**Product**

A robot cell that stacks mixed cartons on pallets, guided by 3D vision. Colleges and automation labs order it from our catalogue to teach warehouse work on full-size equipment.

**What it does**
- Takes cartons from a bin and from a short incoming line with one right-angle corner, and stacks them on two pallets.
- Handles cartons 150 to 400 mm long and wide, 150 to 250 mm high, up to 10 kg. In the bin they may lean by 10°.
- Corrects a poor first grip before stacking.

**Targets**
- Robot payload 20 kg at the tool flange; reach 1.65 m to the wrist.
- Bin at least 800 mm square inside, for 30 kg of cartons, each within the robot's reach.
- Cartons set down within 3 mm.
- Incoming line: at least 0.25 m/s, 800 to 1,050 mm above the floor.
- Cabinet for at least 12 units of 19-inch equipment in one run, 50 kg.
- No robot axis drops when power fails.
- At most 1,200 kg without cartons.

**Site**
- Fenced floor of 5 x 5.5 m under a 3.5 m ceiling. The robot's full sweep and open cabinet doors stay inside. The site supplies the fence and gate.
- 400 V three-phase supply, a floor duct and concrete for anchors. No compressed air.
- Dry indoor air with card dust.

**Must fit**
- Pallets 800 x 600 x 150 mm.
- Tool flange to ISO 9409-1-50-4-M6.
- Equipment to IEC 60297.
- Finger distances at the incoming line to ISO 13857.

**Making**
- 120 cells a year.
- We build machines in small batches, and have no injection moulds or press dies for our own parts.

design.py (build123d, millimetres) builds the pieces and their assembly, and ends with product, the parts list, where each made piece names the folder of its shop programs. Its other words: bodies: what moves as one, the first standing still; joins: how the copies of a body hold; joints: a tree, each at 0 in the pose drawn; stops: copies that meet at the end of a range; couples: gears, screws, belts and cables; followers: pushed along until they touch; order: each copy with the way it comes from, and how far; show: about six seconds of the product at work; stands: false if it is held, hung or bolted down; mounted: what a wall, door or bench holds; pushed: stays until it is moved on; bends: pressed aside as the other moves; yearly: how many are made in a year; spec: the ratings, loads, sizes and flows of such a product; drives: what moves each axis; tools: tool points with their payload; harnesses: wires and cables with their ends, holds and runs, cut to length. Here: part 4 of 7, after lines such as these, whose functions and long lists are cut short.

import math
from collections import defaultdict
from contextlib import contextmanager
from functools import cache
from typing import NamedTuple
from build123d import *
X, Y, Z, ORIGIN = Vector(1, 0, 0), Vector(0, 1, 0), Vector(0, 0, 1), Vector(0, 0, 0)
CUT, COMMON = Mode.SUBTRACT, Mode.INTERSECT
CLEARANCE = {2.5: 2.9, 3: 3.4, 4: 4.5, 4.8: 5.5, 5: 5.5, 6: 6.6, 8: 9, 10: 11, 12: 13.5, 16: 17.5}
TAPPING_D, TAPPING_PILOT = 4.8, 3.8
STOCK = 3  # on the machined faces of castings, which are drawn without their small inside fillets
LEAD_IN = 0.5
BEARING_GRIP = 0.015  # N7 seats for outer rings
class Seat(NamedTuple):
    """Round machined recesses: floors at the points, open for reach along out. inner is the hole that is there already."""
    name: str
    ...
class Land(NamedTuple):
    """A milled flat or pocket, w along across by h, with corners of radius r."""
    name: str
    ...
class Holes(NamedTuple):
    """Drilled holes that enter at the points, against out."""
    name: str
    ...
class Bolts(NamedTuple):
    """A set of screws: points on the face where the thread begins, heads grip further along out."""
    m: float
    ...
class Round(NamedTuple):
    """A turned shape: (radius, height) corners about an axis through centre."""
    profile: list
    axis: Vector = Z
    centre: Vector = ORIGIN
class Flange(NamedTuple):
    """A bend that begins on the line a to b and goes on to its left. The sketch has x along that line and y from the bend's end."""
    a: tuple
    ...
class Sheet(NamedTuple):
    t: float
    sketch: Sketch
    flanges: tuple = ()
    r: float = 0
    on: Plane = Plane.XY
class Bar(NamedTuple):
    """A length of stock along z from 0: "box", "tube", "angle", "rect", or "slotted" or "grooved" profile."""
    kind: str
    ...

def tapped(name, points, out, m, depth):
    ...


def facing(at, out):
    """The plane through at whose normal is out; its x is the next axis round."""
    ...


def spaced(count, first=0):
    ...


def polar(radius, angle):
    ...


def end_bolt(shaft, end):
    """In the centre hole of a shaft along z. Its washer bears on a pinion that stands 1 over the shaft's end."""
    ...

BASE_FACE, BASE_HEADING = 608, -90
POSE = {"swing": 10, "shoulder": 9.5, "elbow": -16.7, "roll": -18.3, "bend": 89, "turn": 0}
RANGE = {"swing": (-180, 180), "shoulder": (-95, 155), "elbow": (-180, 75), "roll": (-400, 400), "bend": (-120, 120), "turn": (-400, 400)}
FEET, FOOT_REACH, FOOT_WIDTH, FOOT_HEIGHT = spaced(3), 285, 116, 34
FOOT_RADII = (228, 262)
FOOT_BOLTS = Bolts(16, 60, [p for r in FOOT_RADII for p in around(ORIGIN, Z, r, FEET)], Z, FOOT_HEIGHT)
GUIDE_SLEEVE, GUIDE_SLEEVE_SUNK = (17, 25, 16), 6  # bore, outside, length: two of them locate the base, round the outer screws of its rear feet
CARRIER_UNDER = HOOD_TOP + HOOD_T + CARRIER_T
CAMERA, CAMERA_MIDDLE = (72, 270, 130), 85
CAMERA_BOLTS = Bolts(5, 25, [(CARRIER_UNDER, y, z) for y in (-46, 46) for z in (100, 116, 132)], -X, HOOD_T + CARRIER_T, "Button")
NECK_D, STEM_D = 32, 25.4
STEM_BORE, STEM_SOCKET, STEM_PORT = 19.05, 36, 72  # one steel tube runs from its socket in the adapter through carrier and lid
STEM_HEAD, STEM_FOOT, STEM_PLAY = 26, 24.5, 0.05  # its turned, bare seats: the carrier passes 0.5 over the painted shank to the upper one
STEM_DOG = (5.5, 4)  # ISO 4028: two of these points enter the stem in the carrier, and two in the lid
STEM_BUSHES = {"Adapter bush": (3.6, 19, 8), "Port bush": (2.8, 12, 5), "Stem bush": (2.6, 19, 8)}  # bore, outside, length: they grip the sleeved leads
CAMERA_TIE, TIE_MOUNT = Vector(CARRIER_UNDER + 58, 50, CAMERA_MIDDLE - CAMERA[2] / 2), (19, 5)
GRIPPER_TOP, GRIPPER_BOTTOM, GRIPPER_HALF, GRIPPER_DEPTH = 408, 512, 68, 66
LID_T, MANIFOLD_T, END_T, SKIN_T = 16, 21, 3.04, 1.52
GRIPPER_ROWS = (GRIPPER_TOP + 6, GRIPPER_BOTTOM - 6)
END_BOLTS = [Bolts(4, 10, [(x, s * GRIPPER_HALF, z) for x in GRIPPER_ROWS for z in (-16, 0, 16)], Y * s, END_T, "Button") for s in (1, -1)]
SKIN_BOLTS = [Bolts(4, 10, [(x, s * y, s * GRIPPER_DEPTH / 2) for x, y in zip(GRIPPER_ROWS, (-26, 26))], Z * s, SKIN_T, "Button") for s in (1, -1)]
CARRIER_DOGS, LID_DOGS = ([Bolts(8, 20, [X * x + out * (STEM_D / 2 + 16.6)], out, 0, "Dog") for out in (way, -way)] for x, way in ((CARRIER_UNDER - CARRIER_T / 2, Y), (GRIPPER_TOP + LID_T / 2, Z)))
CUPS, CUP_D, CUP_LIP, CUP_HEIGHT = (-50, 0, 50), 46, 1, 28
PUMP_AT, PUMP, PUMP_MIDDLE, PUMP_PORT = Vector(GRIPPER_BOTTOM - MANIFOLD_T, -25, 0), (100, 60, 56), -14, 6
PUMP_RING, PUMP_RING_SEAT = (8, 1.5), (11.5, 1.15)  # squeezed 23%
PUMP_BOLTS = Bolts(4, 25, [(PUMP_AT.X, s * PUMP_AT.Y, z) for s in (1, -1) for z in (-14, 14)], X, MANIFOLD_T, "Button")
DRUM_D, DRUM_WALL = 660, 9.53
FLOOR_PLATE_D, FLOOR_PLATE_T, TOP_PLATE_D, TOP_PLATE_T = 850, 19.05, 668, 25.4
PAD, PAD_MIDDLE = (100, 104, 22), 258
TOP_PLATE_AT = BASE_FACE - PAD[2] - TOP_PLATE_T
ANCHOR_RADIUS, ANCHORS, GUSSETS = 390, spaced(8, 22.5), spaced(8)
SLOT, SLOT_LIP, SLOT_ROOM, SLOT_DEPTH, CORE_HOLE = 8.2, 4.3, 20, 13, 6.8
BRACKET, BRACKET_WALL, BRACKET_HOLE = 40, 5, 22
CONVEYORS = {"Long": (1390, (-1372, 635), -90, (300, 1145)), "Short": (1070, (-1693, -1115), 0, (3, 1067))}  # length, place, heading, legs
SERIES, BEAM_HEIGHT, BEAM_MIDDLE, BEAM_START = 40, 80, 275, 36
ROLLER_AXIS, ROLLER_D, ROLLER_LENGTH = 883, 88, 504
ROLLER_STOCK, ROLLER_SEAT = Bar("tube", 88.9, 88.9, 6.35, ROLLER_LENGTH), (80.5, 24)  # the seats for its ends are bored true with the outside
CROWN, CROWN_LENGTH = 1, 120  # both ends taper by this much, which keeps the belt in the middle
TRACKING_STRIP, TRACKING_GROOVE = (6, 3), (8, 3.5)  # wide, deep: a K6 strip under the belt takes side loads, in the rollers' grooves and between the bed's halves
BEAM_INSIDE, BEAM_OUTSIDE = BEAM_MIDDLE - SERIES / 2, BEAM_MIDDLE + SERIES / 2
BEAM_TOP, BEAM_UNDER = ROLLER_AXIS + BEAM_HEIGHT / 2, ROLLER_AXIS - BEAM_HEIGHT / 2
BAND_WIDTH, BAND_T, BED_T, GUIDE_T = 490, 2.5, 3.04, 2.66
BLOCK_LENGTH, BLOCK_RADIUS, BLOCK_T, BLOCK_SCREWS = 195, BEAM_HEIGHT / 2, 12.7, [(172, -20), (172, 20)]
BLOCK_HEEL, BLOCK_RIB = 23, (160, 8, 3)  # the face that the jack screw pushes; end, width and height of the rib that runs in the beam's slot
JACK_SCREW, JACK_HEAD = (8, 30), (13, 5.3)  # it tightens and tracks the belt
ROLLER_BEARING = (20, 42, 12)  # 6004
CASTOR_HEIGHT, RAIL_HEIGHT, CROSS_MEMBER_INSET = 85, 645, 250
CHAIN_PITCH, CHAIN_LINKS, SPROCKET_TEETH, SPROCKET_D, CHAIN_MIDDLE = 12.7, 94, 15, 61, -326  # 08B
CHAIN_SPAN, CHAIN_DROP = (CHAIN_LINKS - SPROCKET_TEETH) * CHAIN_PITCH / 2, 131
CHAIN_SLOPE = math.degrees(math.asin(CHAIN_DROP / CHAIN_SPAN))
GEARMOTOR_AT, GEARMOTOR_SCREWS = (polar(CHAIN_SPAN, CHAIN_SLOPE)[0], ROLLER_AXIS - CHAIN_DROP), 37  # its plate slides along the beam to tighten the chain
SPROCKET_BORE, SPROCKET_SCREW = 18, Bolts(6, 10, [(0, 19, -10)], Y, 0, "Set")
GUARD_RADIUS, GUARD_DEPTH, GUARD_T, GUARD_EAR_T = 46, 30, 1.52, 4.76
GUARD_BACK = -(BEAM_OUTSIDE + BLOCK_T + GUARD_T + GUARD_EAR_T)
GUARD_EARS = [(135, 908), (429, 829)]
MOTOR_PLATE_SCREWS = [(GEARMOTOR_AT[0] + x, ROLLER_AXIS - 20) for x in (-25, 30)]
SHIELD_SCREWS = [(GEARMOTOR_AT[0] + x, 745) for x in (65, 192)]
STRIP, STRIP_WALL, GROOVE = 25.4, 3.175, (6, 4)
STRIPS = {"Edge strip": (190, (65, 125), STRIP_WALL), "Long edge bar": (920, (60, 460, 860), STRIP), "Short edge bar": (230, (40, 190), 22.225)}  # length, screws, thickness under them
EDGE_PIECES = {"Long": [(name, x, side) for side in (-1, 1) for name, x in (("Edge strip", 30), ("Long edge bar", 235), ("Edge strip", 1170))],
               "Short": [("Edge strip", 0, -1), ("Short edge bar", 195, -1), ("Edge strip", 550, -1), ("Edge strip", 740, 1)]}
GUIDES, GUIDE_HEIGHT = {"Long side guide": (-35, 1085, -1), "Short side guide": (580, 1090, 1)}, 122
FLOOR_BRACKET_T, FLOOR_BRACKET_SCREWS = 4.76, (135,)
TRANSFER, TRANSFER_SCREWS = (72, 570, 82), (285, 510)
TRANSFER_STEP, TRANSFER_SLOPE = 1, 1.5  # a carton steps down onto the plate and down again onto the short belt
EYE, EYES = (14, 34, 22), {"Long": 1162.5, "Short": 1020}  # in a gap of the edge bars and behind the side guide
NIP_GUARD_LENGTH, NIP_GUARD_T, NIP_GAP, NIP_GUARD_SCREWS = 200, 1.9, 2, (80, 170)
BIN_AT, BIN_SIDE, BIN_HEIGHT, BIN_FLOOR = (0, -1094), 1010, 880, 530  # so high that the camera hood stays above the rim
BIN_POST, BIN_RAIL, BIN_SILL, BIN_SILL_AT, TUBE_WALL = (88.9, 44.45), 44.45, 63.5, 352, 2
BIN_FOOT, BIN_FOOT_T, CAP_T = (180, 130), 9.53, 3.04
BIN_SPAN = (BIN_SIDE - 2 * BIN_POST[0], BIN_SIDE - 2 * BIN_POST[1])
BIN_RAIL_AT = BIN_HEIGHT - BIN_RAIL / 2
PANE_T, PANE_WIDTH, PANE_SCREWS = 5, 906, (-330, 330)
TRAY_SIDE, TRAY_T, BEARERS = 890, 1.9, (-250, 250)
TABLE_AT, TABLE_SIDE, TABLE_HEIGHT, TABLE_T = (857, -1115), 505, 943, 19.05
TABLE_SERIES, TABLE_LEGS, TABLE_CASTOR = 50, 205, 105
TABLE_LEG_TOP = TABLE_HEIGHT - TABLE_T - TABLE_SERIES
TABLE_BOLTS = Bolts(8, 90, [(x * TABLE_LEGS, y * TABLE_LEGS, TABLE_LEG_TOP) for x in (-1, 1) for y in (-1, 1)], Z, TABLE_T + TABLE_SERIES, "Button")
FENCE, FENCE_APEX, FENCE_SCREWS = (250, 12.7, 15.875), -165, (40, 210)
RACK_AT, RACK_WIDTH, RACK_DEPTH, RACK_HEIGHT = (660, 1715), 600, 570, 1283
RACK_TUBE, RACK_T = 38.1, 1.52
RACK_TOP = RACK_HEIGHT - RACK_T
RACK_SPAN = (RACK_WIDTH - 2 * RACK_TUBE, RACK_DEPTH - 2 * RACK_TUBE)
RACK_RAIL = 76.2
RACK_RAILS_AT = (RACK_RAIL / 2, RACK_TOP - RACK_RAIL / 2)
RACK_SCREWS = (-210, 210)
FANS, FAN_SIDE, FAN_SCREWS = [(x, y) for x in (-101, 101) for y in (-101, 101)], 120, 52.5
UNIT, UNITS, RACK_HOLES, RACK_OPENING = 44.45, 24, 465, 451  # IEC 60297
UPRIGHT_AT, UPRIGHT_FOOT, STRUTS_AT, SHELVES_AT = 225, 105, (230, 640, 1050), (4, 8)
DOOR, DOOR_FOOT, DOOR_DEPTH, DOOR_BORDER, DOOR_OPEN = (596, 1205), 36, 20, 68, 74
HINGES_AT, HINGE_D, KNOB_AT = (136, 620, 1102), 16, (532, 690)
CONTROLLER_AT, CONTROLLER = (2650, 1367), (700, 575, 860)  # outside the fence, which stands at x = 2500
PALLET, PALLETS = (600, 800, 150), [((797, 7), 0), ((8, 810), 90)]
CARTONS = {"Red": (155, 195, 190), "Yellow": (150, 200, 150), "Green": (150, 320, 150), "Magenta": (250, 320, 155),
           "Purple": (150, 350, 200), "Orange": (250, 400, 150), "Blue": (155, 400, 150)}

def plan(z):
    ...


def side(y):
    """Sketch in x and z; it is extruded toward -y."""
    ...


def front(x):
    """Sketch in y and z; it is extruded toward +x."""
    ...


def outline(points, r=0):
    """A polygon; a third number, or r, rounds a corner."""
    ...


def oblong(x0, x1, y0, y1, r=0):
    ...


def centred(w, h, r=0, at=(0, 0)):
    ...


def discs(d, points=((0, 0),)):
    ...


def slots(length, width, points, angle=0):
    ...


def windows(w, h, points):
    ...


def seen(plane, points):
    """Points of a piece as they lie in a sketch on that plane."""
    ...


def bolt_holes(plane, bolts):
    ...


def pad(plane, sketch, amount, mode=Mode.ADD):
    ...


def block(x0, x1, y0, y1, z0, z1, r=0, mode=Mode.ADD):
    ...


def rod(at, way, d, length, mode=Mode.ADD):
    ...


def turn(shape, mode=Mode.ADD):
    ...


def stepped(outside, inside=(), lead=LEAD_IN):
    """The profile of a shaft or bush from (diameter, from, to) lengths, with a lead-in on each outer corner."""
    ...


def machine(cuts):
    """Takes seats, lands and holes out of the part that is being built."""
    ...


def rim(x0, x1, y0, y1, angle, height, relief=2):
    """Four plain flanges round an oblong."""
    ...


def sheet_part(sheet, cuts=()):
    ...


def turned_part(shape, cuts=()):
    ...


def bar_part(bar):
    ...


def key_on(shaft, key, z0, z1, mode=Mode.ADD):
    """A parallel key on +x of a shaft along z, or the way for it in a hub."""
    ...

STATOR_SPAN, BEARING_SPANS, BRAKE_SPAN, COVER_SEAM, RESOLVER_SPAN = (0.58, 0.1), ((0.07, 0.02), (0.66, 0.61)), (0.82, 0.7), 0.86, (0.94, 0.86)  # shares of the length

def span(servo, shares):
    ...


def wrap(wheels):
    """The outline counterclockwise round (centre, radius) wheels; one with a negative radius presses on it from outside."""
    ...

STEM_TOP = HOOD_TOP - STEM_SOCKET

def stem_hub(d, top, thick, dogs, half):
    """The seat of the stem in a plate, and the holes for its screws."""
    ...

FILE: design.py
CAMERA_SOCKETS = [Vector(CARRIER_UNDER + CAMERA[0] - 12, y, CAMERA_MIDDLE - CAMERA[2] / 2 - 4) for y in (85, 110)]


def make_camera():
    with BuildPart() as part:
        pad(front(CARRIER_UNDER), centred(CAMERA[1], CAMERA[2], 12, (0, CAMERA_MIDDLE)), CAMERA[0])
        pad(front(CARRIER_UNDER + CAMERA[0] - 3), discs(44, [(y, CAMERA_MIDDLE + 20) for y in (-100, 100)]) + centred(64, 44, 6, (0, CAMERA_MIDDLE + 20)), 3, CUT)
        for socket in CAMERA_SOCKETS:
            pad(facing(socket, Z), centred(14, 20, 2), 5)
        machine([CAMERA_BOLTS.tapped("mount")])
    return part.part


STEM_STEPS = [x - STEM_TOP for x in (STEM_TOP, CARRIER_UNDER + 2, GRIPPER_TOP, GRIPPER_TOP + LID_T)]
GRIPPER_STEM = Round(stepped([(STEM_HEAD - STEM_PLAY, *STEM_STEPS[:2]), (STEM_D, STEM_STEPS[1] + 1.5, STEM_STEPS[2]), (STEM_FOOT - STEM_PLAY, *STEM_STEPS[2:])], [(STEM_BORE, 0, STEM_STEPS[-1])]))
GRIPPER_STEM_CUTS = [Holes(name, [out * STEM_HEAD / 2 + Z * (x - STEM_TOP)], out, d, STEM_HEAD - STEM_BORE) for name, x, out, d in (
    ("camera wires", CARRIER_UNDER + STEM_PORT, X, STEM_BUSHES["Port bush"][1]), ("vent", 335, -X, 6),
    *(("dog point", dog.points[0].X, Vector(dog.out.Y, dog.out.Z), STEM_DOG[0] + 0.1) for dog in CARRIER_DOGS + LID_DOGS))]


def make_gripper_stem():
    return turned_part(GRIPPER_STEM, GRIPPER_STEM_CUTS)


def make_cable_bush(name, collar=0, vents=0):
    """It is pushed in as far as z = 0. The pump's air leaves through the vents."""
    bore, outside, length = STEM_BUSHES[name]
    with BuildPart() as part:
        turn(Round(stepped([(outside, -length, 0), *[(outside + 3, 0, collar)] * bool(collar)])))
        rod(Z * -length, Z, bore, length + collar, CUT)
        for angle in spaced(vents):
            rod((*polar(outside / 2 - 3.5, angle), -length), Z, 4, length + collar, CUT)
    return part.part


def make_tie_mount():
    """The leads lie along x, and the tie passes under its bridge."""
    across, high = TIE_MOUNT
    with BuildPart() as part:
        pad(Plane.XY, centred(across, across, 2), 1.5)
        pad(Plane.XY, centred(9, 5), high)
        block(-2.5, 2.5, -3, 3, 1.5, high - 1.5, mode=CUT)
    return part.part


def gripper_screw_holes(row):
    return [bolts._replace(points=[p for p in bolts.points if p[0] == row]).tapped("wall screws") for bolts in END_BOLTS + SKIN_BOLTS]


GRIPPER_LID_CUTS = [*stem_hub(STEM_FOOT, GRIPPER_TOP, LID_T, LID_DOGS, GRIPPER_DEPTH / 2), *gripper_screw_holes(GRIPPER_ROWS[0])]
GALLERY = GRIPPER_BOTTOM - 14
SUCTION_PLATE_CUTS = [Holes("vacuum gallery", [(GALLERY, GRIPPER_HALF, 0)], Y, 6.8, 65, 8, 10), Holes("vacuum gallery", [(GALLERY, -GRIPPER_HALF, 0)], -Y, 6.8, 65, 8, 10),
                      tapped("cups", [(GRIPPER_BOTTOM, y, 0) for y in CUPS], X, 10, 11), *gripper_screw_holes(GRIPPER_ROWS[1]),
                      Seat("pump seal", [PUMP_AT + X * PUMP_RING_SEAT[1]], -X, PUMP_RING_SEAT[0], STOCK + 1), Holes("pump port", [PUMP_AT], -X, PUMP_PORT, GALLERY - PUMP_AT.X),
                      Holes("pump screws", PUMP_BOLTS.points, -X, CLEARANCE[PUMP_BOLTS.m], MANIFOLD_T + 0.5)]


def gripper_lid():
    return Sheet(LID_T, centred(2 * GRIPPER_HALF, GRIPPER_DEPTH, 1), on=front(GRIPPER_TOP))


def suction_plate():
    return gripper_lid()._replace(t=MANIFOLD_T, on=front(GRIPPER_BOTTOM - MANIFOLD_T))


def make_gripper_lid():
    return sheet_part(gripper_lid(), GRIPPER_LID_CUTS)


def make_suction_plate():
    return sheet_part(suction_plate(), SUCTION_PLATE_CUTS)


def gripper_end():
    face, half = side(GRIPPER_HALF + END_T), GRIPPER_DEPTH / 2 + SKIN_T
    return Sheet(END_T, oblong(GRIPPER_TOP, GRIPPER_BOTTOM, -half, half, 2) - bolt_holes(face, END_BOLTS[0]), on=face)


def gripper_face():
    face = plan(GRIPPER_DEPTH / 2)
    return Sheet(SKIN_T, oblong(GRIPPER_TOP, GRIPPER_BOTTOM, 0.3 - GRIPPER_HALF, GRIPPER_HALF - 0.3, 2) - bolt_holes(face, SKIN_BOLTS[0]), on=face)


def make_gripper_end():
    return sheet_part(gripper_end())


def make_gripper_face():
    return sheet_part(gripper_face())


def make_suction_cup():
    r, h = CUP_D / 2, CUP_HEIGHT
    return turned_part(Round([(2.5, -6), (5, -6), (5, 0), (9, 0), (9, 7), (r - 3, 12), (12, 18), (r, h - 1), (r, h), (r - CUP_LIP, h), (r - 4, h - 1.6), (9, 18), (r - 7, 12), (2.5, 9)]))


PUMP_SOCKET = Vector(PUMP_AT.X - 25, PUMP_MIDDLE + PUMP[0] / 2 + 3, 0)


def make_vacuum_pump():
    """Its port is in its mounting face, and it blows off through the stem's vent. Without power its valves stay shut."""
    with BuildPart() as part:
        pad(facing((PUMP_AT.X, PUMP_MIDDLE, 0), -X), centred(*PUMP[:2], 6), PUMP[2])
        pad(facing(PUMP_SOCKET, -Y), centred(11, 11, 1), 4)
        rod(PUMP_AT, -X, PUMP_PORT, 24, CUT)
        machine([PUMP_BOLTS.tapped("mount")])
    return part.part


# ================================================================ pedestal
def floor_plate():
    return Sheet(FLOOR_PLATE_T, discs(FLOOR_PLATE_D) - discs(DRUM_D - 120) - discs(20, [polar(ANCHOR_RADIUS, a) for a in ANCHORS]))


def pedestal_drum():
    radius = DRUM_D / 2
    return Sheet(DRUM_WALL, None, [Flange((0, 0), (TOP_PLATE_AT - FLOOR_PLATE_T, 0), 360)], radius - DRUM_WALL, Plane((0, radius, FLOOR_PLATE_T), x_dir=Z, z_dir=-Y))


def pedestal_gusset():
    foot = DRUM_D / 2
    return Sheet(12.7, outline([(foot + 10, 0), (foot + 85, 0), (foot + 85, 15), (foot + 15, 190), (foot, 190), (foot, 10)]), on=Plane((0, 6.35, FLOOR_PLATE_T), x_dir=X, z_dir=-Y))

def top_plate():
    return Sheet(TOP_PLATE_T, discs(TOP_PLATE_D) - discs(120) - [Rot(0, 0, a + BASE_HEADING) * slots(66, 32, [(sum(FOOT_RADII) / 2, 0)]) for a in FEET], on=plan(TOP_PLATE_AT))


def foot_pad():
    return Sheet(PAD[2], centred(*PAD[:2], 3, (PAD_MIDDLE, 0)), on=plan(-PAD[2]))


FOOT_PAD_CUTS = [Seat("guide sleeve", [Vector(FOOT_RADII[1], 0, -GUIDE_SLEEVE_SUNK)], Z, GUIDE_SLEEVE[1] - 0.02, GUIDE_SLEEVE_SUNK + 1, mouth=GUIDE_SLEEVE_SUNK),
                 FOOT_BOLTS._replace(points=[X * r for r in FOOT_RADII]).tapped("foot screws", through=PAD[2])]


def make_floor_plate():
    return sheet_part(floor_plate())


def make_pedestal_drum():
    return sheet_part(pedestal_drum())


def make_pedestal_gusset():
    return sheet_part(pedestal_gusset())


def make_top_plate():
    return sheet_part(top_plate())


def make_foot_pad():
    return sheet_part(foot_pad(), FOOT_PAD_CUTS)


# ================================================================ fittings for slotted profile
def make_corner_bracket():
    """Its two faces lie on x = 0 and z = 0."""
    with BuildPart() as part:
        pad(side(16), outline([(0, 0), (BRACKET, 0), (BRACKET, 6), (6, BRACKET), (0, BRACKET)]), 32)
        block(BRACKET_WALL, 50, -12.5, 12.5, BRACKET_WALL, 50, mode=CUT)
        rod(X * BRACKET_HOLE, Z, 9, BRACKET_WALL, CUT)
        rod(Z * BRACKET_HOLE, X, 9, BRACKET_WALL, CUT)
    return part.part


def make_slot_nut():
    """It lies along x under the lips of a slot whose face is z = 0."""
    with BuildPart() as part:
        pad(front(-9), outline([(s * y, -SLOT_LIP - z) for s, way in ((1, 1), (-1, -1)) for y, z in [(9.7, 0), (9.7, 2.6), (5, 7.4)][::way]]), 18)
        rod(ORIGIN, -Z, 8, SLOT_DEPTH, CUT)
    return part.part


def make_castor(height, wheel, width):
    # A levelling castor on an M8 stem, with its foot screwed down on z = 0. Wheel, swivel and foot are drawn as one with the body
    trail, body = wheel / 2 + 4, width + 16
    with BuildPart() as part:
        pad(side(width / 2 + 4), outline([(0, height - 14), (16, height - 14), (trail + 18, wheel / 2 + 12), (trail + 8, wheel / 2 - 10), (0, wheel / 2 - 10)], 4), width + 8)
        turn(Round([(0, -width / 2), (wheel / 2, -width / 2, 5), (wheel / 2, width / 2, 5), (0, width / 2)], Y, Vector(trail, 0, wheel / 2 + 2)))
        rod((trail, -width / 2 - 6, wheel / 2 + 2), Y, 10, width + 12)
        turn(Round(stepped([(body, 0, 8), (12, 8, 12), (body, 12, height - 40), (body - 5, height - 40, height - 28), (body, height - 28, height - 8), (body - 6, height - 8, height), (8, height, height + 18)])))
    return part.part


def make_end_cap():
    with BuildPart() as part:
        pad(Plane.XY, centred(TABLE_SERIES, TABLE_SERIES, 3), 3)
        turn(Round(stepped([(CORE_HOLE - 0.15, -10, 1), (12, 1, 4.5)])))
    return part.part


def profile_bar(series, length, tapped_ends=0):
    ends = [tapped("end", [ORIGIN], -Z, 8, 24), tapped("end", [Z * length], Z, 8, 24)]
    return Bar("slotted", series, series, 0, length, ends[:tapped_ends])


# ================================================================ conveyors
def cross_members(which):
    return CROSS_MEMBER_INSET, CONVEYORS[which][0] - CROSS_MEMBER_INSET


def beam(which):
    holes = Holes("cross member screws", [(SERIES / 2, SERIES / 2, x - BEAM_START) for x in cross_members(which)], X, 9, SERIES + 1)
    length = CONVEYORS[which][0] - 2 * BEAM_START
    return Bar("slotted", SERIES, BEAM_HEIGHT, 0, length, [holes, tapped("jack screw", [(0, -SERIES / 2, length)], Z, JACK_SCREW[0], 28)])


def conveyor_rail(which):
    first, second = CONVEYORS[which][3]
    return profile_bar(SERIES, second - first - SERIES)


def edge_bar(name):
    length, screws, thick = STRIPS[name]
    if name == "Edge strip":
        return Bar("angle", STRIP, STRIP, STRIP_WALL, length, [Holes("screws", [(STRIP - 10, STRIP_WALL, z) for z in screws], Y, 9, 4)])
    return Bar("grooved", STRIP, thick, 0, length, [Holes("screws", [(0, thick / 2, z) for z in screws], Y, 9, thick + 1)])


def edge_screws(which):
    return [(x + along, hand * BEAM_MIDDLE) for name, x, hand in EDGE_PIECES[which] for along in STRIPS[name][1]] + [(EYES[which], BEAM_MIDDLE)]


def slider_bed(which, hand):
    """One half of it. The long conveyor's halves are alike, and one lies upside down."""
    half = oblong(BEAM_START, CONVEYORS[which][0] - BEAM_START, hand * TRACKING_GROOVE[0] / 2, hand * BEAM_OUTSIDE, 3)
    return Sheet(BED_T, half - discs(9, edge_screws(which)), on=plan(BEAM_TOP))


EYE_LENS = 14


def make_photo_eye():
    """In its holder for a slot screw; it looks along -y."""
    with BuildPart() as part:
        pad(Plane.XY, centred(*EYE[:2], 2) - discs(CLEARANCE[8]), EYE[2])
        rod((0, -EYE[1] / 2, EYE_LENS), Y, 9, 1, CUT)
    return part.part


def side_guide(name):
    x0, x1, hand = GUIDES[name]
    root = hand * (BEAM_INSIDE - 5 + 2 * GUIDE_T)
    foot = oblong(x0, x1, root, hand * (BEAM_OUTSIDE - 5)) - discs(9, edge_screws("Short"))
    wall = outline([(0, 0), (x1 - x0, 0), (x1 - x0, GUIDE_HEIGHT, 45), (0, GUIDE_HEIGHT, 45)])
    if hand > 0:
        wall -= discs(12, [(x1 - EYES["Short"], EYE_LENS - GUIDE_T)])
    return Sheet(GUIDE_T, foot, [Flange(*[(x1, root), (x0, root)][::hand], 90, wall)], GUIDE_T, plan(BEAM_TOP + BED_T))


TRANSFER_TOP = Plane(Pos(0, BEAM_INSIDE - 5, ROLLER_AXIS + ROLLER_D / 2 + BAND_T + TRANSFER_STEP) * Rot(-TRANSFER_SLOPE, 0, 0))


def transfer_plate():
    x0, x1, width = TRANSFER
    return Sheet(BED_T, oblong(x0, x1, 0, width, 2), on=TRANSFER_TOP.offset(-BED_T))


def transfer_web():
    """It is welded under the plate, and screwed to the side of the beam; its slots set the plate's height, and its hole clears the cross member's screw."""
    top = TRANSFER_TOP.offset(-BED_T).from_local_coords((0, BEAM_OUTSIDE + BED_T - TRANSFER_TOP.origin.Y)).Z
    sketch = oblong(BLOCK_LENGTH + 5, TRANSFER[1] - 10, ROLLER_AXIS + 6, top, 1) - slots(12, 9, [(x, BEAM_TOP - SERIES / 2) for x in TRANSFER_SCREWS], 90)
    return Sheet(BED_T, sketch - discs(18, [(CROSS_MEMBER_INSET, BEAM_TOP - SERIES / 2)]), on=side(BEAM_OUTSIDE + BED_T))


def nip_guard():
    """Its edge lies under the roller's axis, so that it makes no wedge with the belt."""
    t, long, floor = NIP_GUARD_T, NIP_GUARD_LENGTH, ROLLER_AXIS - ROLLER_D / 2 - BAND_T - NIP_GAP
    half, slot = BEAM_INSIDE - 2 * t, BEAM_UNDER + SERIES / 2 - floor - t
    wall = outline([(0, 0), (long, 0), (long, slot + 12, 4), (50, slot + 12, 4), (30, slot - 5), (0, slot - 5, 3)]) - discs(9, [(x, slot) for x in NIP_GUARD_SCREWS])
    walls = [Flange((0, half), (long, half), 90, wall), Flange((long, -half), (0, -half), 90, mirror(wall, front(long / 2)))]
    return Sheet(t, oblong(0, long, -half, half), walls, t, plan(floor - t))


def make_transfer_plate():
    return sheet_part(transfer_plate())


def make_transfer_web():
    return sheet_part(transfer_web())


def make_nip_guard():
    return sheet_part(nip_guard())


def roller_block():
    """z points away from the belt; the tongue lies on the beam at z = 0."""
    return Sheet(SERIES + BLOCK_T, discs(2 * BLOCK_RADIUS) + oblong(0, BLOCK_LENGTH, -BLOCK_RADIUS, BLOCK_RADIUS), on=plan(-SERIES))


def beside_rib(x0, y0, y1):
    return Land("beside the rib", Vector((x0 + BLOCK_LENGTH) / 2 + 15, (y0 + y1) / 2, 0), -Z, X, BLOCK_LENGTH + 30 - x0, y1 - y0, BLOCK_RIB[2] + 1, 10)


ROLLER_BLOCK_CUTS = [Land("rebate for the beam", Vector(BLOCK_HEEL + 101, 0, -BLOCK_RIB[2]), -Z, X, 202, 150, SERIES + 1 - BLOCK_RIB[2]),
                     beside_rib(BLOCK_HEEL + 1, -55, (SERIES - BLOCK_RIB[1]) / 2), beside_rib(BLOCK_HEEL + 1, (SERIES + BLOCK_RIB[1]) / 2, 55), beside_rib(BLOCK_RIB[0], 0, SERIES),
                     Seat("journal passage", [Z * (BLOCK_T + 0.5)], -Z, 24, SERIES + BLOCK_T + 1.5),
                     Seat("relief", [Z * (ROLLER_BEARING[2] + 1 - SERIES)], -Z, 36, 14, inner=22), Seat("bearing seat", [Z * (ROLLER_BEARING[2] - SERIES)], -Z, ROLLER_BEARING[1] - BEARING_GRIP, 13, inner=34, mouth=12),
                     Holes("beam screws", [(x, y, 0) for x, y in BLOCK_SCREWS], -Z, 9, BLOCK_T + 0.5), Seat("dish", [Z * (BLOCK_T - 1.5)], Z, 62, 2.5, inner=22),
                     tapped("guard", [(GUARD_EARS[0][0], s * (GUARD_EARS[0][1] - ROLLER_AXIS), BLOCK_T) for s in (1, -1)], Z, 6, BLOCK_T + 2.5)]
ROLLER_BLOCK_EDGE_CUTS = [tapped("edge", [(x, s * BLOCK_RADIUS, BLOCK_T / 2) for x in (90, 160)], Y * s, 5, 8) for s in (1, -1)]


def make_roller_block():
    return sheet_part(roller_block(), ROLLER_BLOCK_CUTS + ROLLER_BLOCK_EDGE_CUTS)


def roller_end(tip):
    """It is shrunk into the tube, down to the floor of its seat."""
    end, seat = ROLLER_LENGTH / 2, BEAM_INSIDE + ROLLER_BEARING[2] + 1
    return Round(stepped([(ROLLER_SEAT[0] + 0.09, end - ROLLER_SEAT[1], end), (26, end, BEAM_INSIDE), (ROLLER_BEARING[0] + 0.01, BEAM_INSIDE, seat), (SPROCKET_BORE - 0.02, seat, tip)]))


def roller_tube():
    bore, (seat, deep) = ROLLER_STOCK.w - 2 * ROLLER_STOCK.wall, ROLLER_SEAT
    end = [(bore / 2, deep), (seat / 2, deep), (seat / 2, LEAD_IN), (seat / 2 + LEAD_IN, 0), ((ROLLER_D - CROWN) / 2, 0), (ROLLER_D / 2, CROWN_LENGTH)]
    end += [(ROLLER_D / 2 - sunk, (ROLLER_LENGTH - TRACKING_GROOVE[0]) / 2) for sunk in (0, TRACKING_GROOVE[1])]
    return Round(end + [(r, ROLLER_LENGTH - z) for r, z in reversed(end)])


IDLE_END, DRIVE_END = roller_end(305), roller_end(336)
ROLLER_KEY, ROLLER_KEY_AT = (6, 6, 18), Vector(5.5, 0, 322)
DRIVE_END_CUTS = [Land("keyseat", ROLLER_KEY_AT, X, Z, ROLLER_KEY[2] + 0.2, ROLLER_KEY[0], 4.5, 2.9)]


def make_roller_idle_end():
    return turned_part(IDLE_END)


def make_roller_drive_end():
    return turned_part(DRIVE_END, DRIVE_END_CUTS)


def make_sprocket():
    # z = 0 is the chain's middle. Drawn to the circle that the chain's rollers lie on, without teeth
    with BuildPart() as part:
        turn(Round(stepped([(40, -15, -3.5), (SPROCKET_D - 8, -3.5, 3.5), (40, 3.5, 6)], [(SPROCKET_BORE, -15, 6)])))
        key_on(SPROCKET_BORE, ROLLER_KEY[0], -15, 6, CUT)
        rod(SPROCKET_SCREW.heads()[0] + Y * 2, -Y, SPROCKET_SCREW.m, 14, CUT)
    return part.part


GEARMOTOR_BOLTS = Bolts(6, 25, [(x * GEARMOTOR_SCREWS, y * GEARMOTOR_SCREWS, 0) for x in (-1, 1) for y in (-1, 1)], Z, BLOCK_T, "Button")


def make_gearmotor():
    with BuildPart() as part:
        pad(plan(-78), centred(90, 90, 8), 78)
        turn(Round([(0, -215), (44, -215, 12), (44, -78), (0, -78)]))
        block(-68, -40, -20, 20, -170, -105, 5)
        rod(ORIGIN, -Z, 25.1, 45, CUT)
        machine([GEARMOTOR_BOLTS.tapped("face")])
    return part.part


def make_gearmotor_shaft():
    with BuildPart() as part:
        turn(Round(stepped([(25, -44.9, 0), (SPROCKET_BORE - 0.02, 0, 39)])))
        key_on(SPROCKET_BORE, ROLLER_KEY[0], 18, 36)
    return part.part


def gearmotor_plate():
    x, z = GEARMOTOR_AT
    edge = [(x - 75, z - 60), (x + 215, z - 60), (x + 215, z + 60), (x + 50, z + 60), (x + 50, ROLLER_AXIS - 2), (x - 45, ROLLER_AXIS - 2), (x - 75, z + 95)]
    return Sheet(BLOCK_T, outline(edge, 7) - discs(32, [GEARMOTOR_AT]), on=side(-BEAM_OUTSIDE))


PLATE_OUTSIDE = -BEAM_OUTSIDE - BLOCK_T
GUARD_BOLTS = Bolts(6, 16, [(x, PLATE_OUTSIDE, z) for x, z in GUARD_EARS], -Y, PLATE_OUTSIDE - GUARD_BACK, "Button")
SHIELD_BOLTS = Bolts(6, 12, [(x, PLATE_OUTSIDE, z) for x, z in SHIELD_SCREWS], -Y, GUARD_T, "Button")
GEARMOTOR_PLATE_CUTS = [Holes("beam screws", [(x, PLATE_OUTSIDE, z) for x, z in MOTOR_PLATE_SCREWS], -Y, 9, BLOCK_T + 1),
                        Holes("gearmotor", [(GEARMOTOR_AT[0] + x, PLATE_OUTSIDE, GEARMOTOR_AT[1] + z) for x, z, _ in GEARMOTOR_BOLTS.points], -Y, 6.6, BLOCK_T + 1),
                        tapped("guard and shield", [GUARD_BOLTS.points[1], *SHIELD_BOLTS.points], -Y, 6, BLOCK_T + 2.5)]


def make_gearmotor_plate():
    return sheet_part(gearmotor_plate(), GEARMOTOR_PLATE_CUTS)


def motor_shield():
    x, z = GEARMOTOR_AT
    return Sheet(GUARD_T, oblong(x + 52, x + 205, z - 50, z + 50, 3) - discs(6.6, SHIELD_SCREWS), on=side(PLATE_OUTSIDE))


def guard_face():
    return Sheet(GUARD_T, slots(CHAIN_SPAN + 2 * GUARD_RADIUS, 2 * GUARD_RADIUS, [(0, 0)]), on=plan(GUARD_DEPTH))


def guard_rim():
    """One half of the band round the chain."""
    leg = CHAIN_SPAN / 2 - 0.1
    return Sheet(GUARD_T, oblong(0, GUARD_DEPTH, -leg, 0), [Flange((0, 0), (GUARD_DEPTH, 0), 180, oblong(0, GUARD_DEPTH, 0, leg))], GUARD_RADIUS - GUARD_T,
                 Plane((CHAIN_SPAN / 2, -GUARD_RADIUS, 0), x_dir=Z, z_dir=Y))


def guard_ear():
    return Sheet(GUARD_EAR_T, slots(32, 22, [(0, -5)], 90) - slots(12, 6.6, [(0, 0)]))


def guard_back():
    """It keeps fingers from the chain, and is held under the guard's ears."""
    (x, z), roller = GEARMOTOR_AT, (0, ROLLER_AXIS)
    sketch = slots(CHAIN_SPAN + 2 * GUARD_RADIUS, 2 * GUARD_RADIUS, [(x / 2, z + CHAIN_DROP / 2)], -CHAIN_SLOPE) + slots(52, 22, [(u, v - 15) for u, v in GUARD_EARS], 90)
    heads = [(x + u, z + v) for u, v, _ in GEARMOTOR_BOLTS.points] + [(u, ROLLER_AXIS + v) for u, v in BLOCK_SCREWS]
    return Sheet(GUARD_T, sketch - discs(30, [roller, GEARMOTOR_AT]) - discs(18, heads) - slots(12, 6.6, GUARD_EARS), on=side(PLATE_OUTSIDE))


def floor_bracket():
    """x points away from the leg, whose face is x = 0."""
    t, r, high, long, toe, wide, hole = FLOOR_BRACKET_T, 5, 160, 125, 66, 50, 28
    b, start = t + r, t + r + 5
    web = outline([(b, b), (toe, b), (toe, b + 20), (b + 20, high), (b, high)])
    upright = oblong(0, high - start, 0, wide) - discs(9, [(z - start, hole) for z in FLOOR_BRACKET_SCREWS])
    foot = oblong(toe - long, toe - start, 0, wide) - discs(11, [(toe - long + x, hole) for x in (20, 60)])
    return Sheet(t, web, [Flange((b, start), (b, high), -90, upright), Flange((toe, b), (start, b), -90, foot)], r, side(-r - hole))


def make_motor_shield():
    return sheet_part(motor_shield())


def make_guard_face():
    return sheet_part(guard_face())


def make_guard_rim():
    return sheet_part(guard_rim())


def make_guard_back():
    return sheet_part(guard_back())


def make_guard_ear():
    return sheet_part(guard_ear())


def make_floor_bracket():
    return sheet_part(floor_bracket())


# ================================================================ bin
def bin_rail(height, length, panes=True):
    holes = [Holes("pane screws", [(BIN_RAIL / 2, 0, length / 2 + z) for z in PANE_SCREWS], X, TAPPING_PILOT, 5)]
    return Bar("box", BIN_RAIL, height, TUBE_WALL, length, holes if panes else [])


def bin_post():
    """Its holes let the air out while it is welded and stoved."""
    holes = [Holes("vents", [out * across / 2 + Z * (z - BIN_FOOT_T) for z in (BIN_SILL_AT, BIN_RAIL_AT)], out, d, 5) for way, across, d in zip((X, Y), BIN_POST, (8, 13)) for out in (way, -way)]
    return Bar("box", *BIN_POST, TUBE_WALL, BIN_HEIGHT - BIN_FOOT_T - CAP_T, holes)


def bin_foot():
    return Sheet(BIN_FOOT_T, centred(*BIN_FOOT, 10) - discs(11, [(x * 72, y * 47) for x in (-1, 1) for y in (-1, 1)]) - discs(12))


def bin_cheek():
    return Sheet(4.76, centred(BIN_POST[0] - 12, 100, 3, (0, BIN_FOOT_T + 50)), on=side(-BIN_POST[1] / 2))


def bin_cap():
    return Sheet(CAP_T, centred(*BIN_POST, 2 * TUBE_WALL))


def bin_gusset():
    return Sheet(6.35, outline([(6, 0), (45, 0), (45, -7), (7, -45), (0, -45), (0, -6)]), on=side(3.175))


PANE_BOLTS = Bolts(TAPPING_D, 13, [(x, BIN_RAIL - BIN_SIDE / 2, z) for x in PANE_SCREWS for z in (BIN_SILL_AT, BIN_RAIL_AT)], Y, PANE_T, "Tapping")


def bin_pane():
    face = side(BIN_RAIL - BIN_SIDE / 2 + PANE_T)
    return Sheet(PANE_T, oblong(-PANE_WIDTH / 2, PANE_WIDTH / 2, BIN_SILL_AT - 14, BIN_RAIL_AT + 14, 4) - discs(7, seen(face, PANE_BOLTS.points))
                 - windows(BIN_RAIL + 14, BIN_RAIL + 14, [(x, BIN_SILL_AT) for x in BEARERS]), on=face)


def bin_tray():
    half, drop = TRAY_SIDE / 2 - 2 * TRAY_T, BIN_FLOOR - BIN_SILL_AT - BIN_RAIL / 2 - 2 * TRAY_T
    return Sheet(TRAY_T, centred(2 * half, 2 * half), rim(-half, half, -half, half, -90, drop), TRAY_T, plan(BIN_FLOOR - TRAY_T))


def make_bin_foot():
    return sheet_part(bin_foot())


def make_bin_cheek():
    return sheet_part(bin_cheek())


def make_bin_cap():
    return sheet_part(bin_cap())


def make_bin_gusset():
    return sheet_part(bin_gusset())


def make_bin_pane():
    return sheet_part(bin_pane())


def make_bin_tray():
    return sheet_part(bin_tray())


# ================================================================ table
FENCE_PLACES = [Pos(FENCE_APEX, 0, TABLE_HEIGHT) * Rot(0, 0, angle) * Pos(8, 0, 0) for angle in (-45, 45)]
FENCE_BOLTS = Bolts(5, 25, [X * x for x in FENCE_SCREWS], Z, FENCE[2], "Button")
TABLE_TOP_CUTS = [TABLE_BOLTS.clear("leg screws"), FENCE_BOLTS._replace(points=[(place * Pos(p)).position for place in FENCE_PLACES for p in FENCE_BOLTS.points]).tapped("fences")]


def table_top():
    return Sheet(TABLE_T, centred(TABLE_SIDE, TABLE_SIDE, 3), on=plan(TABLE_HEIGHT - TABLE_T))


def make_table_top():
    return sheet_part(table_top(), TABLE_TOP_CUTS)


# ================================================================ rack
RACK_POST_AT = (RACK_WIDTH - RACK_TUBE) / 2, (RACK_DEPTH - RACK_TUBE) / 2
PANEL_SCREW_RISE = 20
SIDE_PANEL_BOLTS = Bolts(TAPPING_D, 13, [(RACK_WIDTH / 2, y, z) for y in RACK_SCREWS for z in (RACK_RAILS_AT[0] + PANEL_SCREW_RISE, RACK_RAILS_AT[1] - PANEL_SCREW_RISE)], X, RACK_T, "Tapping")
ROOF_BOLTS = Bolts(TAPPING_D, 13, [(s * RACK_POST_AT[0], y, RACK_TOP) for s in (-1, 1) for y in RACK_SCREWS], Z, RACK_T, "Tapping")
FAN_BOLTS = Bolts(4, 10, [(x * FAN_SCREWS, y * FAN_SCREWS, 0) for x in (-1, 1) for y in (-1, 1)], Z, RACK_T, "Button")
STRUT_FACE = RACK_SPAN[0] / 2 - RACK_T
RACK_SIDE_RAIL = Bar("box", RACK_TUBE, RACK_RAIL, TUBE_WALL, RACK_SPAN[1], [
    Holes("panel screws", [(RACK_TUBE / 2, -PANEL_SCREW_RISE, RACK_SPAN[1] / 2 + z) for z in RACK_SCREWS], X, TAPPING_PILOT, 5),
    Holes("roof screws", [(0, RACK_RAIL / 2, RACK_SPAN[1] / 2 + z) for z in RACK_SCREWS], Y, TAPPING_PILOT, 5)])


def rack_roof():
    x, y = RACK_WIDTH / 2 + 1, RACK_DEPTH / 2 + 1
    grille = Sketch() + [discs(d) - discs(d - 18) for d in (46, 78, 110)] - centred(120, 8) - centred(8, 120)
    sketch = centred(2 * x, 2 * y) - bolt_holes(Plane.XY, ROOF_BOLTS) - [Pos(*fan) * shape for fan in FANS for shape in (grille, bolt_holes(Plane.XY, FAN_BOLTS))]
    return Sheet(RACK_T, sketch, rim(-x, x, -y, y, -60, 30, 0.5), RACK_T, plan(RACK_TOP))


def rack_side_panel():
    face, half = front(RACK_WIDTH / 2), RACK_SPAN[1] / 2 - 14
    vents = slots(40, 12, [(y, 240 + 34 * k) for y in (-53, 0, 53) for k in range(5)]) + windows(14, 36, [(y, 1075) for y in (-20, 0, 20)]) + centred(54, 40, 3, (0, 1125))
    return Sheet(RACK_T, oblong(-half, half, 48, RACK_TOP - 48, 3) - bolt_holes(face, SIDE_PANEL_BOLTS) - vents, on=face)


def rack_floor():
    x, y = RACK_SPAN[0] / 2 - 6, RACK_SPAN[1] / 2 + 22
    return Sheet(RACK_T, centred(2 * x, 2 * y, 3) - centred(330, 220, 10, (0, -70)) - centred(330, 80, 10, (0, 160)), on=plan(RACK_RAIL))


def rack_strut():
    return Sheet(RACK_T, centred(RACK_DEPTH - 20, 70, 3) - slots(40, 9, [(20 * k, 0) for k in range(-8, 9)], 90), on=front(STRUT_FACE))


def rack_upright():
    """Its corner is on the z axis, and it is the same both ways up."""
    half, bend = UNITS * UNIT / 2, 2 * RACK_T
    cage_nuts = windows(9.5, 9.5, [(RACK_HOLES / 2 - STRUT_FACE, (k + 0.5) * UNIT - half + step) for k in range(UNITS) for step in (-15.875, 0, 15.875)])
    return Sheet(RACK_T, oblong(RACK_OPENING / 2 - STRUT_FACE, -bend, -half, half) - cage_nuts, [Flange((-bend, half), (-bend, -half), -90, oblong(0, 2 * half, 0, 36))], RACK_T, side(RACK_T))


def rack_shelf():
    x, y = STRUT_FACE - 3 * RACK_T, UPRIGHT_AT - 5
    vents = slots(45, 10, [(70 * i, 85 * k) for i in range(-3, 4) for k in range(-2, 3)], 90)
    return Sheet(RACK_T, centred(2 * x, 2 * y) - vents, rim(-x, x, -y, y, 90, 38, 0)[1::2], RACK_T)


DOOR_EDGE = 12  # from the hinge pin
DOOR_MIDDLE = (DOOR_EDGE + DOOR[0] / 2, DOOR_FOOT + DOOR[1] / 2)


def rack_door(glazed):
    """The hinge pin is the z axis."""
    bend = 2 * RACK_T
    edges = (DOOR_EDGE + bend, DOOR_EDGE + DOOR[0] - bend, DOOR_FOOT + bend, DOOR_FOOT + DOOR[1] - bend)
    sketch = oblong(*edges) - discs(17, [KNOB_AT])
    if glazed:
        sketch -= centred(DOOR[0] - 2 * DOOR_BORDER - 20, DOOR[1] - 2 * DOOR_BORDER, 4, DOOR_MIDDLE) - discs(80, [KNOB_AT])
    return Sheet(RACK_T, sketch, rim(*edges, -90, DOOR_DEPTH - bend, 0.5), RACK_T, side(RACK_T - DOOR_DEPTH / 2))


def make_rack_roof():
    return sheet_part(rack_roof())


def make_rack_side_panel():
    return sheet_part(rack_side_panel())


def make_rack_floor():
    return sheet_part(rack_floor())


def make_rack_strut():
    return sheet_part(rack_strut())


def make_rack_upright():
    return sheet_part(rack_upright())


def make_rack_shelf():
    return sheet_part(rack_shelf())


def make_front_door():
    return sheet_part(rack_door(True))


def make_rear_door():
    return sheet_part(rack_door(False))


def make_door_glass():
    with BuildPart() as part:
        pad(side(RACK_T - DOOR_DEPTH / 2 + 4), centred(DOOR[0] - 2 * DOOR_BORDER, DOOR[1] - 2 * DOOR_BORDER + 24, 2, DOOR_MIDDLE) - discs(56, [KNOB_AT]), 4)
    return part.part


def make_hinge_pin_leaf():
    with BuildPart() as part:
        turn(Round(stepped([(HINGE_D, -40, -15), (8, -15, 15), (HINGE_D, 15, 40)])))
        for z in (-39, 16):
            pad(plan(z), outline([(0, 0), (5, 0), (10, 14), (10, 40), (5, 40), (0, 14)]), 23)
    return part.part


def make_hinge_door_leaf():
    with BuildPart() as part:
        pad(plan(-14.95), discs(HINGE_D) + oblong(0, DOOR_EDGE, -5, 7) - discs(8.1), 29.9)
    return part.part


def make_door_knob():
    with BuildPart() as part:
        rose, neck = [(38, 0), (38, 26, 5), (16, 30)], 44
        drum = [(16, 0), (33, 6, 3), (35, 28), (33.5, 28), (33.5, 30), (35, 30), (33, 52, 4), (20, 52), (20, 49), (16, 49), (16, 53), (0, 53)]
        turn(Round([(0, 0), *rose, *((r, neck + z, *corner) for r, z, *corner in drum)]))
        rod(ORIGIN, -Z, 16, 22)
    return part.part


def make_fan():
    # Frame and rotor are drawn as one
    with BuildPart() as part:
        pad(plan(-25), centred(FAN_SIDE, FAN_SIDE, 6) - discs(FAN_SIDE - 6) - discs(4, FAN_BOLTS.points) + discs(42), 25)
        with Locations(Z * -13), PolarLocations(39, 7):
            Box(40, 26, 1.5, rotation=(40, 0, 0))
    return part.part


# ================================================================ controller, pallets and cartons
def make_controller():
    width, depth, height = CONTROLLER
    with BuildPart() as part:
        pad(front(0), outline([(0, 0), (depth + 85, 0), (depth + 85, 380), (depth, 440), (depth, height - 12), (420, height - 12), (420, height), (0, height)]), width)
        pad(front(0), outline([(-60, 35), (5, 35), (5, 195), (-26, 195), (-60, 162)]), width - 5)
        for x in (0, width - 10):
            pad(front(x), outline([(0, height), (410, height), (385, height + 60, 20), (20, height + 60, 20)]) - discs(24, [(y, height + 36) for y in (48, 350)]), 10)
        pad(side(6), oblong(15, 105, 205, 835, 4), 6, CUT)
        pad(side(3), oblong(113, width - 8, 200, height - 14) - oblong(117, width - 12, 204, height - 18), 3, CUT)
        for x in (0, width - 2):
            pad(front(x), oblong(416, 420, 15, height - 14) + oblong(420, depth, 580, 584) + oblong(0, depth + 85, 12, 16), 2, CUT)
        pad(front(0), windows(90, 24, [(130, 0), (510, 0)]), width, CUT)
        for z in (285, 705):
            rod((width - 4, -2, z), Z, 14, 70)
        pad(side(6), discs(56, [(58, 752)]) + centred(64, 50, 4, (60, 585)), 14)
        block(52, 64, -26, 0, 724, 780, 3)
    return part.part


def make_door_handle():
    with BuildPart() as part:
        pad(front(152), outline([(0, 372), (-22, 392, 8), (-22, 572, 8), (0, 592)]), 34)
    return part.part


def make_button(d, high):
    return turned_part(Round([(0, 0), (d / 2, 0), (d / 2, high, 4), (0, high)]))


def make_service_flap():
    with BuildPart() as part:
        pad(Plane.XY, centred(58, 58, 4), 10)
    return part.part


def make_pallet():
    width, length, height = PALLET
    feet = [(x * (width - 92) / 2, y * (length - 148) / 2) for x in (-1, 0, 1) for y in (-1, 0, 1)]
    with BuildPart() as part:
        pad(plan(height - 38), centred(width, length, 20), 38)
        for foot in feet:
            loft([plan(0) * centred(78, 132, 16, foot), plan(height - 38) * centred(90, 146, 19, foot)])
        pad(plan(6), windows(62, 112, feet), height, CUT)
        pad(plan(0), windows(50, 50, [(x, 72 * k) for x in (-160, -95, 95, 160) for k in range(-5, 6)]), height, CUT)
    return part.part


def make_carton(colour):
    with BuildPart() as part:
        Box(*CARTONS[colour])
    return part.part


# ================================================================ lengths of stock
BARS = {"Long beam": beam("Long"), "Short beam": beam("Short"), "Long rail": conveyor_rail("Long"), "Short rail": conveyor_rail("Short"),
        "Cross member": profile_bar(SERIES, 2 * BEAM_INSIDE, 2), "Conveyor leg": profile_bar(SERIES, BEAM_UNDER - CASTOR_HEIGHT, 1),
        **{name: edge_bar(name) for name in STRIPS},
        "Table leg": profile_bar(TABLE_SERIES, TABLE_LEG_TOP - TABLE_CASTOR, 2), "Table rail": profile_bar(TABLE_SERIES, 2 * TABLE_LEGS - TABLE_SERIES),
        "Table bearer": profile_bar(TABLE_SERIES, TABLE_SIDE)._replace(holes=[Holes("leg screws", [(0, TABLE_SERIES / 2, TABLE_SIDE / 2 + s * TABLE_LEGS) for s in (-1, 1)], Y, 9, TABLE_SERIES + 1)]),
        "Fence": Bar("rect", FENCE[1], FENCE[2], 0, FENCE[0], [Holes("screws", [(0, FENCE[2] / 2, z) for z in FENCE_SCREWS], Y, 5.5, FENCE[2] + 1)]),
        "Bin post": bin_post(), "Bin bearer": bin_rail(BIN_RAIL, BIN_SPAN[1], False),
        "Bin front rail": bin_rail(BIN_RAIL, BIN_SPAN[0]), "Bin side rail": bin_rail(BIN_RAIL, BIN_SPAN[1]),
        "Bin front sill": bin_rail(BIN_SILL, BIN_SPAN[0]), "Bin side sill": bin_rail(BIN_SILL, BIN_SPAN[1]),
        "Rack post": Bar("box", RACK_TUBE, RACK_TUBE, TUBE_WALL, RACK_TOP), "Rack side rail": RACK_SIDE_RAIL,
        "Rack front rail": Bar("box", RACK_TUBE, RACK_RAIL, TUBE_WALL, RACK_SPAN[0])}


def make_long_beam():
    return bar_part(BARS["Long beam"])


def make_short_beam():
    return bar_part(BARS["Short beam"])


def make_long_rail():
    return bar_part(BARS["Long rail"])


def make_short_rail():
    return bar_part(BARS["Short rail"])


def make_cross_member():
    return bar_part(BARS["Cross member"])


def make_conveyor_leg():
    return bar_part(BARS["Conveyor leg"])


def make_edge_strip():
    return bar_part(BARS["Edge strip"])


def make_long_edge_bar():
    return bar_part(BARS["Long edge bar"])


def make_short_edge_bar():
    return bar_part(BARS["Short edge bar"])


def make_roller_tube():
    return turned_part(roller_tube())


def make_table_leg():
    return bar_part(BARS["Table leg"])


def make_table_rail():
    return bar_part(BARS["Table rail"])


def make_table_bearer():
    return bar_part(BARS["Table bearer"])


def make_fence():
    return bar_part(BARS["Fence"])


def make_bin_post():
    return bar_part(BARS["Bin post"])


def make_bin_bearer():
    return bar_part(BARS["Bin bearer"])


def make_bin_front_rail():
    return bar_part(BARS["Bin front rail"])


def make_bin_side_rail():
    return bar_part(BARS["Bin side rail"])


def make_bin_front_sill():
    return bar_part(BARS["Bin front sill"])


def make_bin_side_sill():
    return bar_part(BARS["Bin side sill"])


def make_rack_post():
    return bar_part(BARS["Rack post"])


def make_rack_side_rail():
    return bar_part(BARS["Rack side rail"])


def make_rack_front_rail():
    return bar_part(BARS["Rack front rail"])


def make_long_bed():
    return sheet_part(slider_bed("Long", 1))


def make_short_bed():
    return sheet_part(slider_bed("Short", 1))


def make_short_drive_bed():
    return sheet_part(slider_bed("Short", -1))


def make_band(which):
    # Its tracking strip is drawn with square flanks
    outside, inside, tip = (wrap([(X * x, ROLLER_D / 2 + rise) for x in (0, CONVEYORS[which][0])]) for rise in (BAND_T, 0, -TRACKING_STRIP[1]))
    with BuildPart() as part:
        pad(Plane.XY, outside - inside, BAND_WIDTH)
        pad(plan((BAND_WIDTH - TRACKING_STRIP[0]) / 2), inside - tip, TRACKING_STRIP[0])
    return part.part


def make_long_side_guide():
    return sheet_part(side_guide("Long side guide"))


def make_short_side_guide():
    return sheet_part(side_guide("Short side guide"))


# ================================================================ places, bodies and order of assembly
# The screws of arm and tool go in with locking fluid, those on the reducers are of class 12.9, and the joint faces of the gear chambers
# get flange sealant. Axes 1 and 4 run in oil, the gears of axis 3 in grease. None of these is listed
PLACES, BODIES, JOINS, JOINTS, COUPLES, DRIVES, STEPS = defaultdict(list), defaultdict(list, cell=[]), [], [], [], [], [[]]
HERE = Location()

def at(point, out=Z, across=None):
    return (Plane(Vector(point), x_dir=across, z_dir=out) if across else facing(point, out)).location


def join(how, copies, *others):
    JOINS.extend([copy, other, how] for copy in ([copies] if isinstance(copies, str) else copies) for other in others)


class Link(NamedTuple):
    """A body, and the frame in which its pieces are placed."""
    body: str
    frame: Location

    def on(self, place=HERE, body=None):
        return Link(body or self.body, self.frame * place)

    def point(self, *p):
        return [round(v, 4) for v in (self.frame * Pos(Vector(*p))).position]

    def way(self, *v):
        return [round(c, 6) for c in (self.frame * Pos(Vector(*v))).position - self.frame.position]

    def add(self, name, place=HERE):
        PLACES[name].append(self.frame * place)
        BODIES[self.body].append(f"{name}-{len(PLACES[name])}")
        return BODIES[self.body][-1]

    def put(self, copies, way=None, travel=60, **how):
        STEPS[-1].append({"put": list(copies), **({"from": self.way(way), "travel": travel} if way else {}), **how})
        return copies

    def fit(self, name, place=HERE, way=None, travel=60, **how):
        return self.put([self.add(name, place)], way, travel, **how)[0]

    def fit_all(self, name, places, way=None, travel=60):
        return self.put([self.add(name, place) for place in places], way, travel)

    def screw(self, bolts, travel=0):
        return self.fit_all(bolts.name(), [at(p, bolts.out) for p in bolts.heads()], bolts.out, travel or bolts.length + 1)

    def screw_from_side(self, bolts, aside, sunk=0):
        """aside gives, for the place of a head, the way that its screw is brought in from."""
        for head in bolts.heads():
            self.fit(bolts.name(), at(head, bolts.out), path=[self.way(bolts.out * (bolts.length + sunk + 1)), self.way(aside(head))])

    def screw_in_turn(self, bolts, travel):
        for point in bolts.points:
            self.screw(bolts._replace(points=[point]), travel)

    @contextmanager
    def group(self, name, way=None, travel=0):
        """Without a travel, it is laid aside for later."""
        STEPS.append([])
        yield
        steps = STEPS.pop()
        STEPS[-1].append({"group": name, "steps": steps})
        if travel:
            self.put(["@" + name], way, travel)

    def hinge(self, name, place=HERE, axis=Z, body=None, **more):
        moving = self.on(place, body or name)
        JOINTS.append({"name": name, "type": "hinge", "on": self.body, "moves": moving.body, "at": moving.point(ORIGIN), "axis": moving.way(axis), **more})
        return moving

    def axis(self, name, body, origin, about):
        return self.hinge(name, Pos(origin) * Rot(*(about * POSE[name])), about, body, range=[end - POSE[name] for end in RANGE[name]])


def couple(follows, drive, ratio, *between, **how):
    COUPLES.append({"follows": follows, "drive": drive, **({"ratio": ratio} if ratio else {}), "between": list(between), **how})


def fit_servo(fixed, rotor, size, servo, place, way=None, travel=60):
    """Returns its stator and its rotor."""
    parts = [fixed.add(f"{size} motor {part}", place) for part in ("stator", "case", "cover", "brake", "resolver")]
    parts += [fixed.add(f"{size} motor bearing", place * Pos(0, 0, span(servo, shares)[0])) for shares in BEARING_SPANS]
    parts.append(rotor.add(f"{size} motor rotor"))
    fixed.put(parts, way, travel)
    return parts[0], parts[-1]


def fit_pinion(shaft, name, bore, shoulder, end):
    """On its key, against the shaft's shoulder, under an end washer."""
    pinion = shaft.fit(name, Pos(0, 0, shoulder), Z, 30)
    shaft.fit(f"End washer {bore}", Pos(0, 0, end + 1), Z, 10)
    shaft.screw(end_bolt(bore, end))
    return pinion
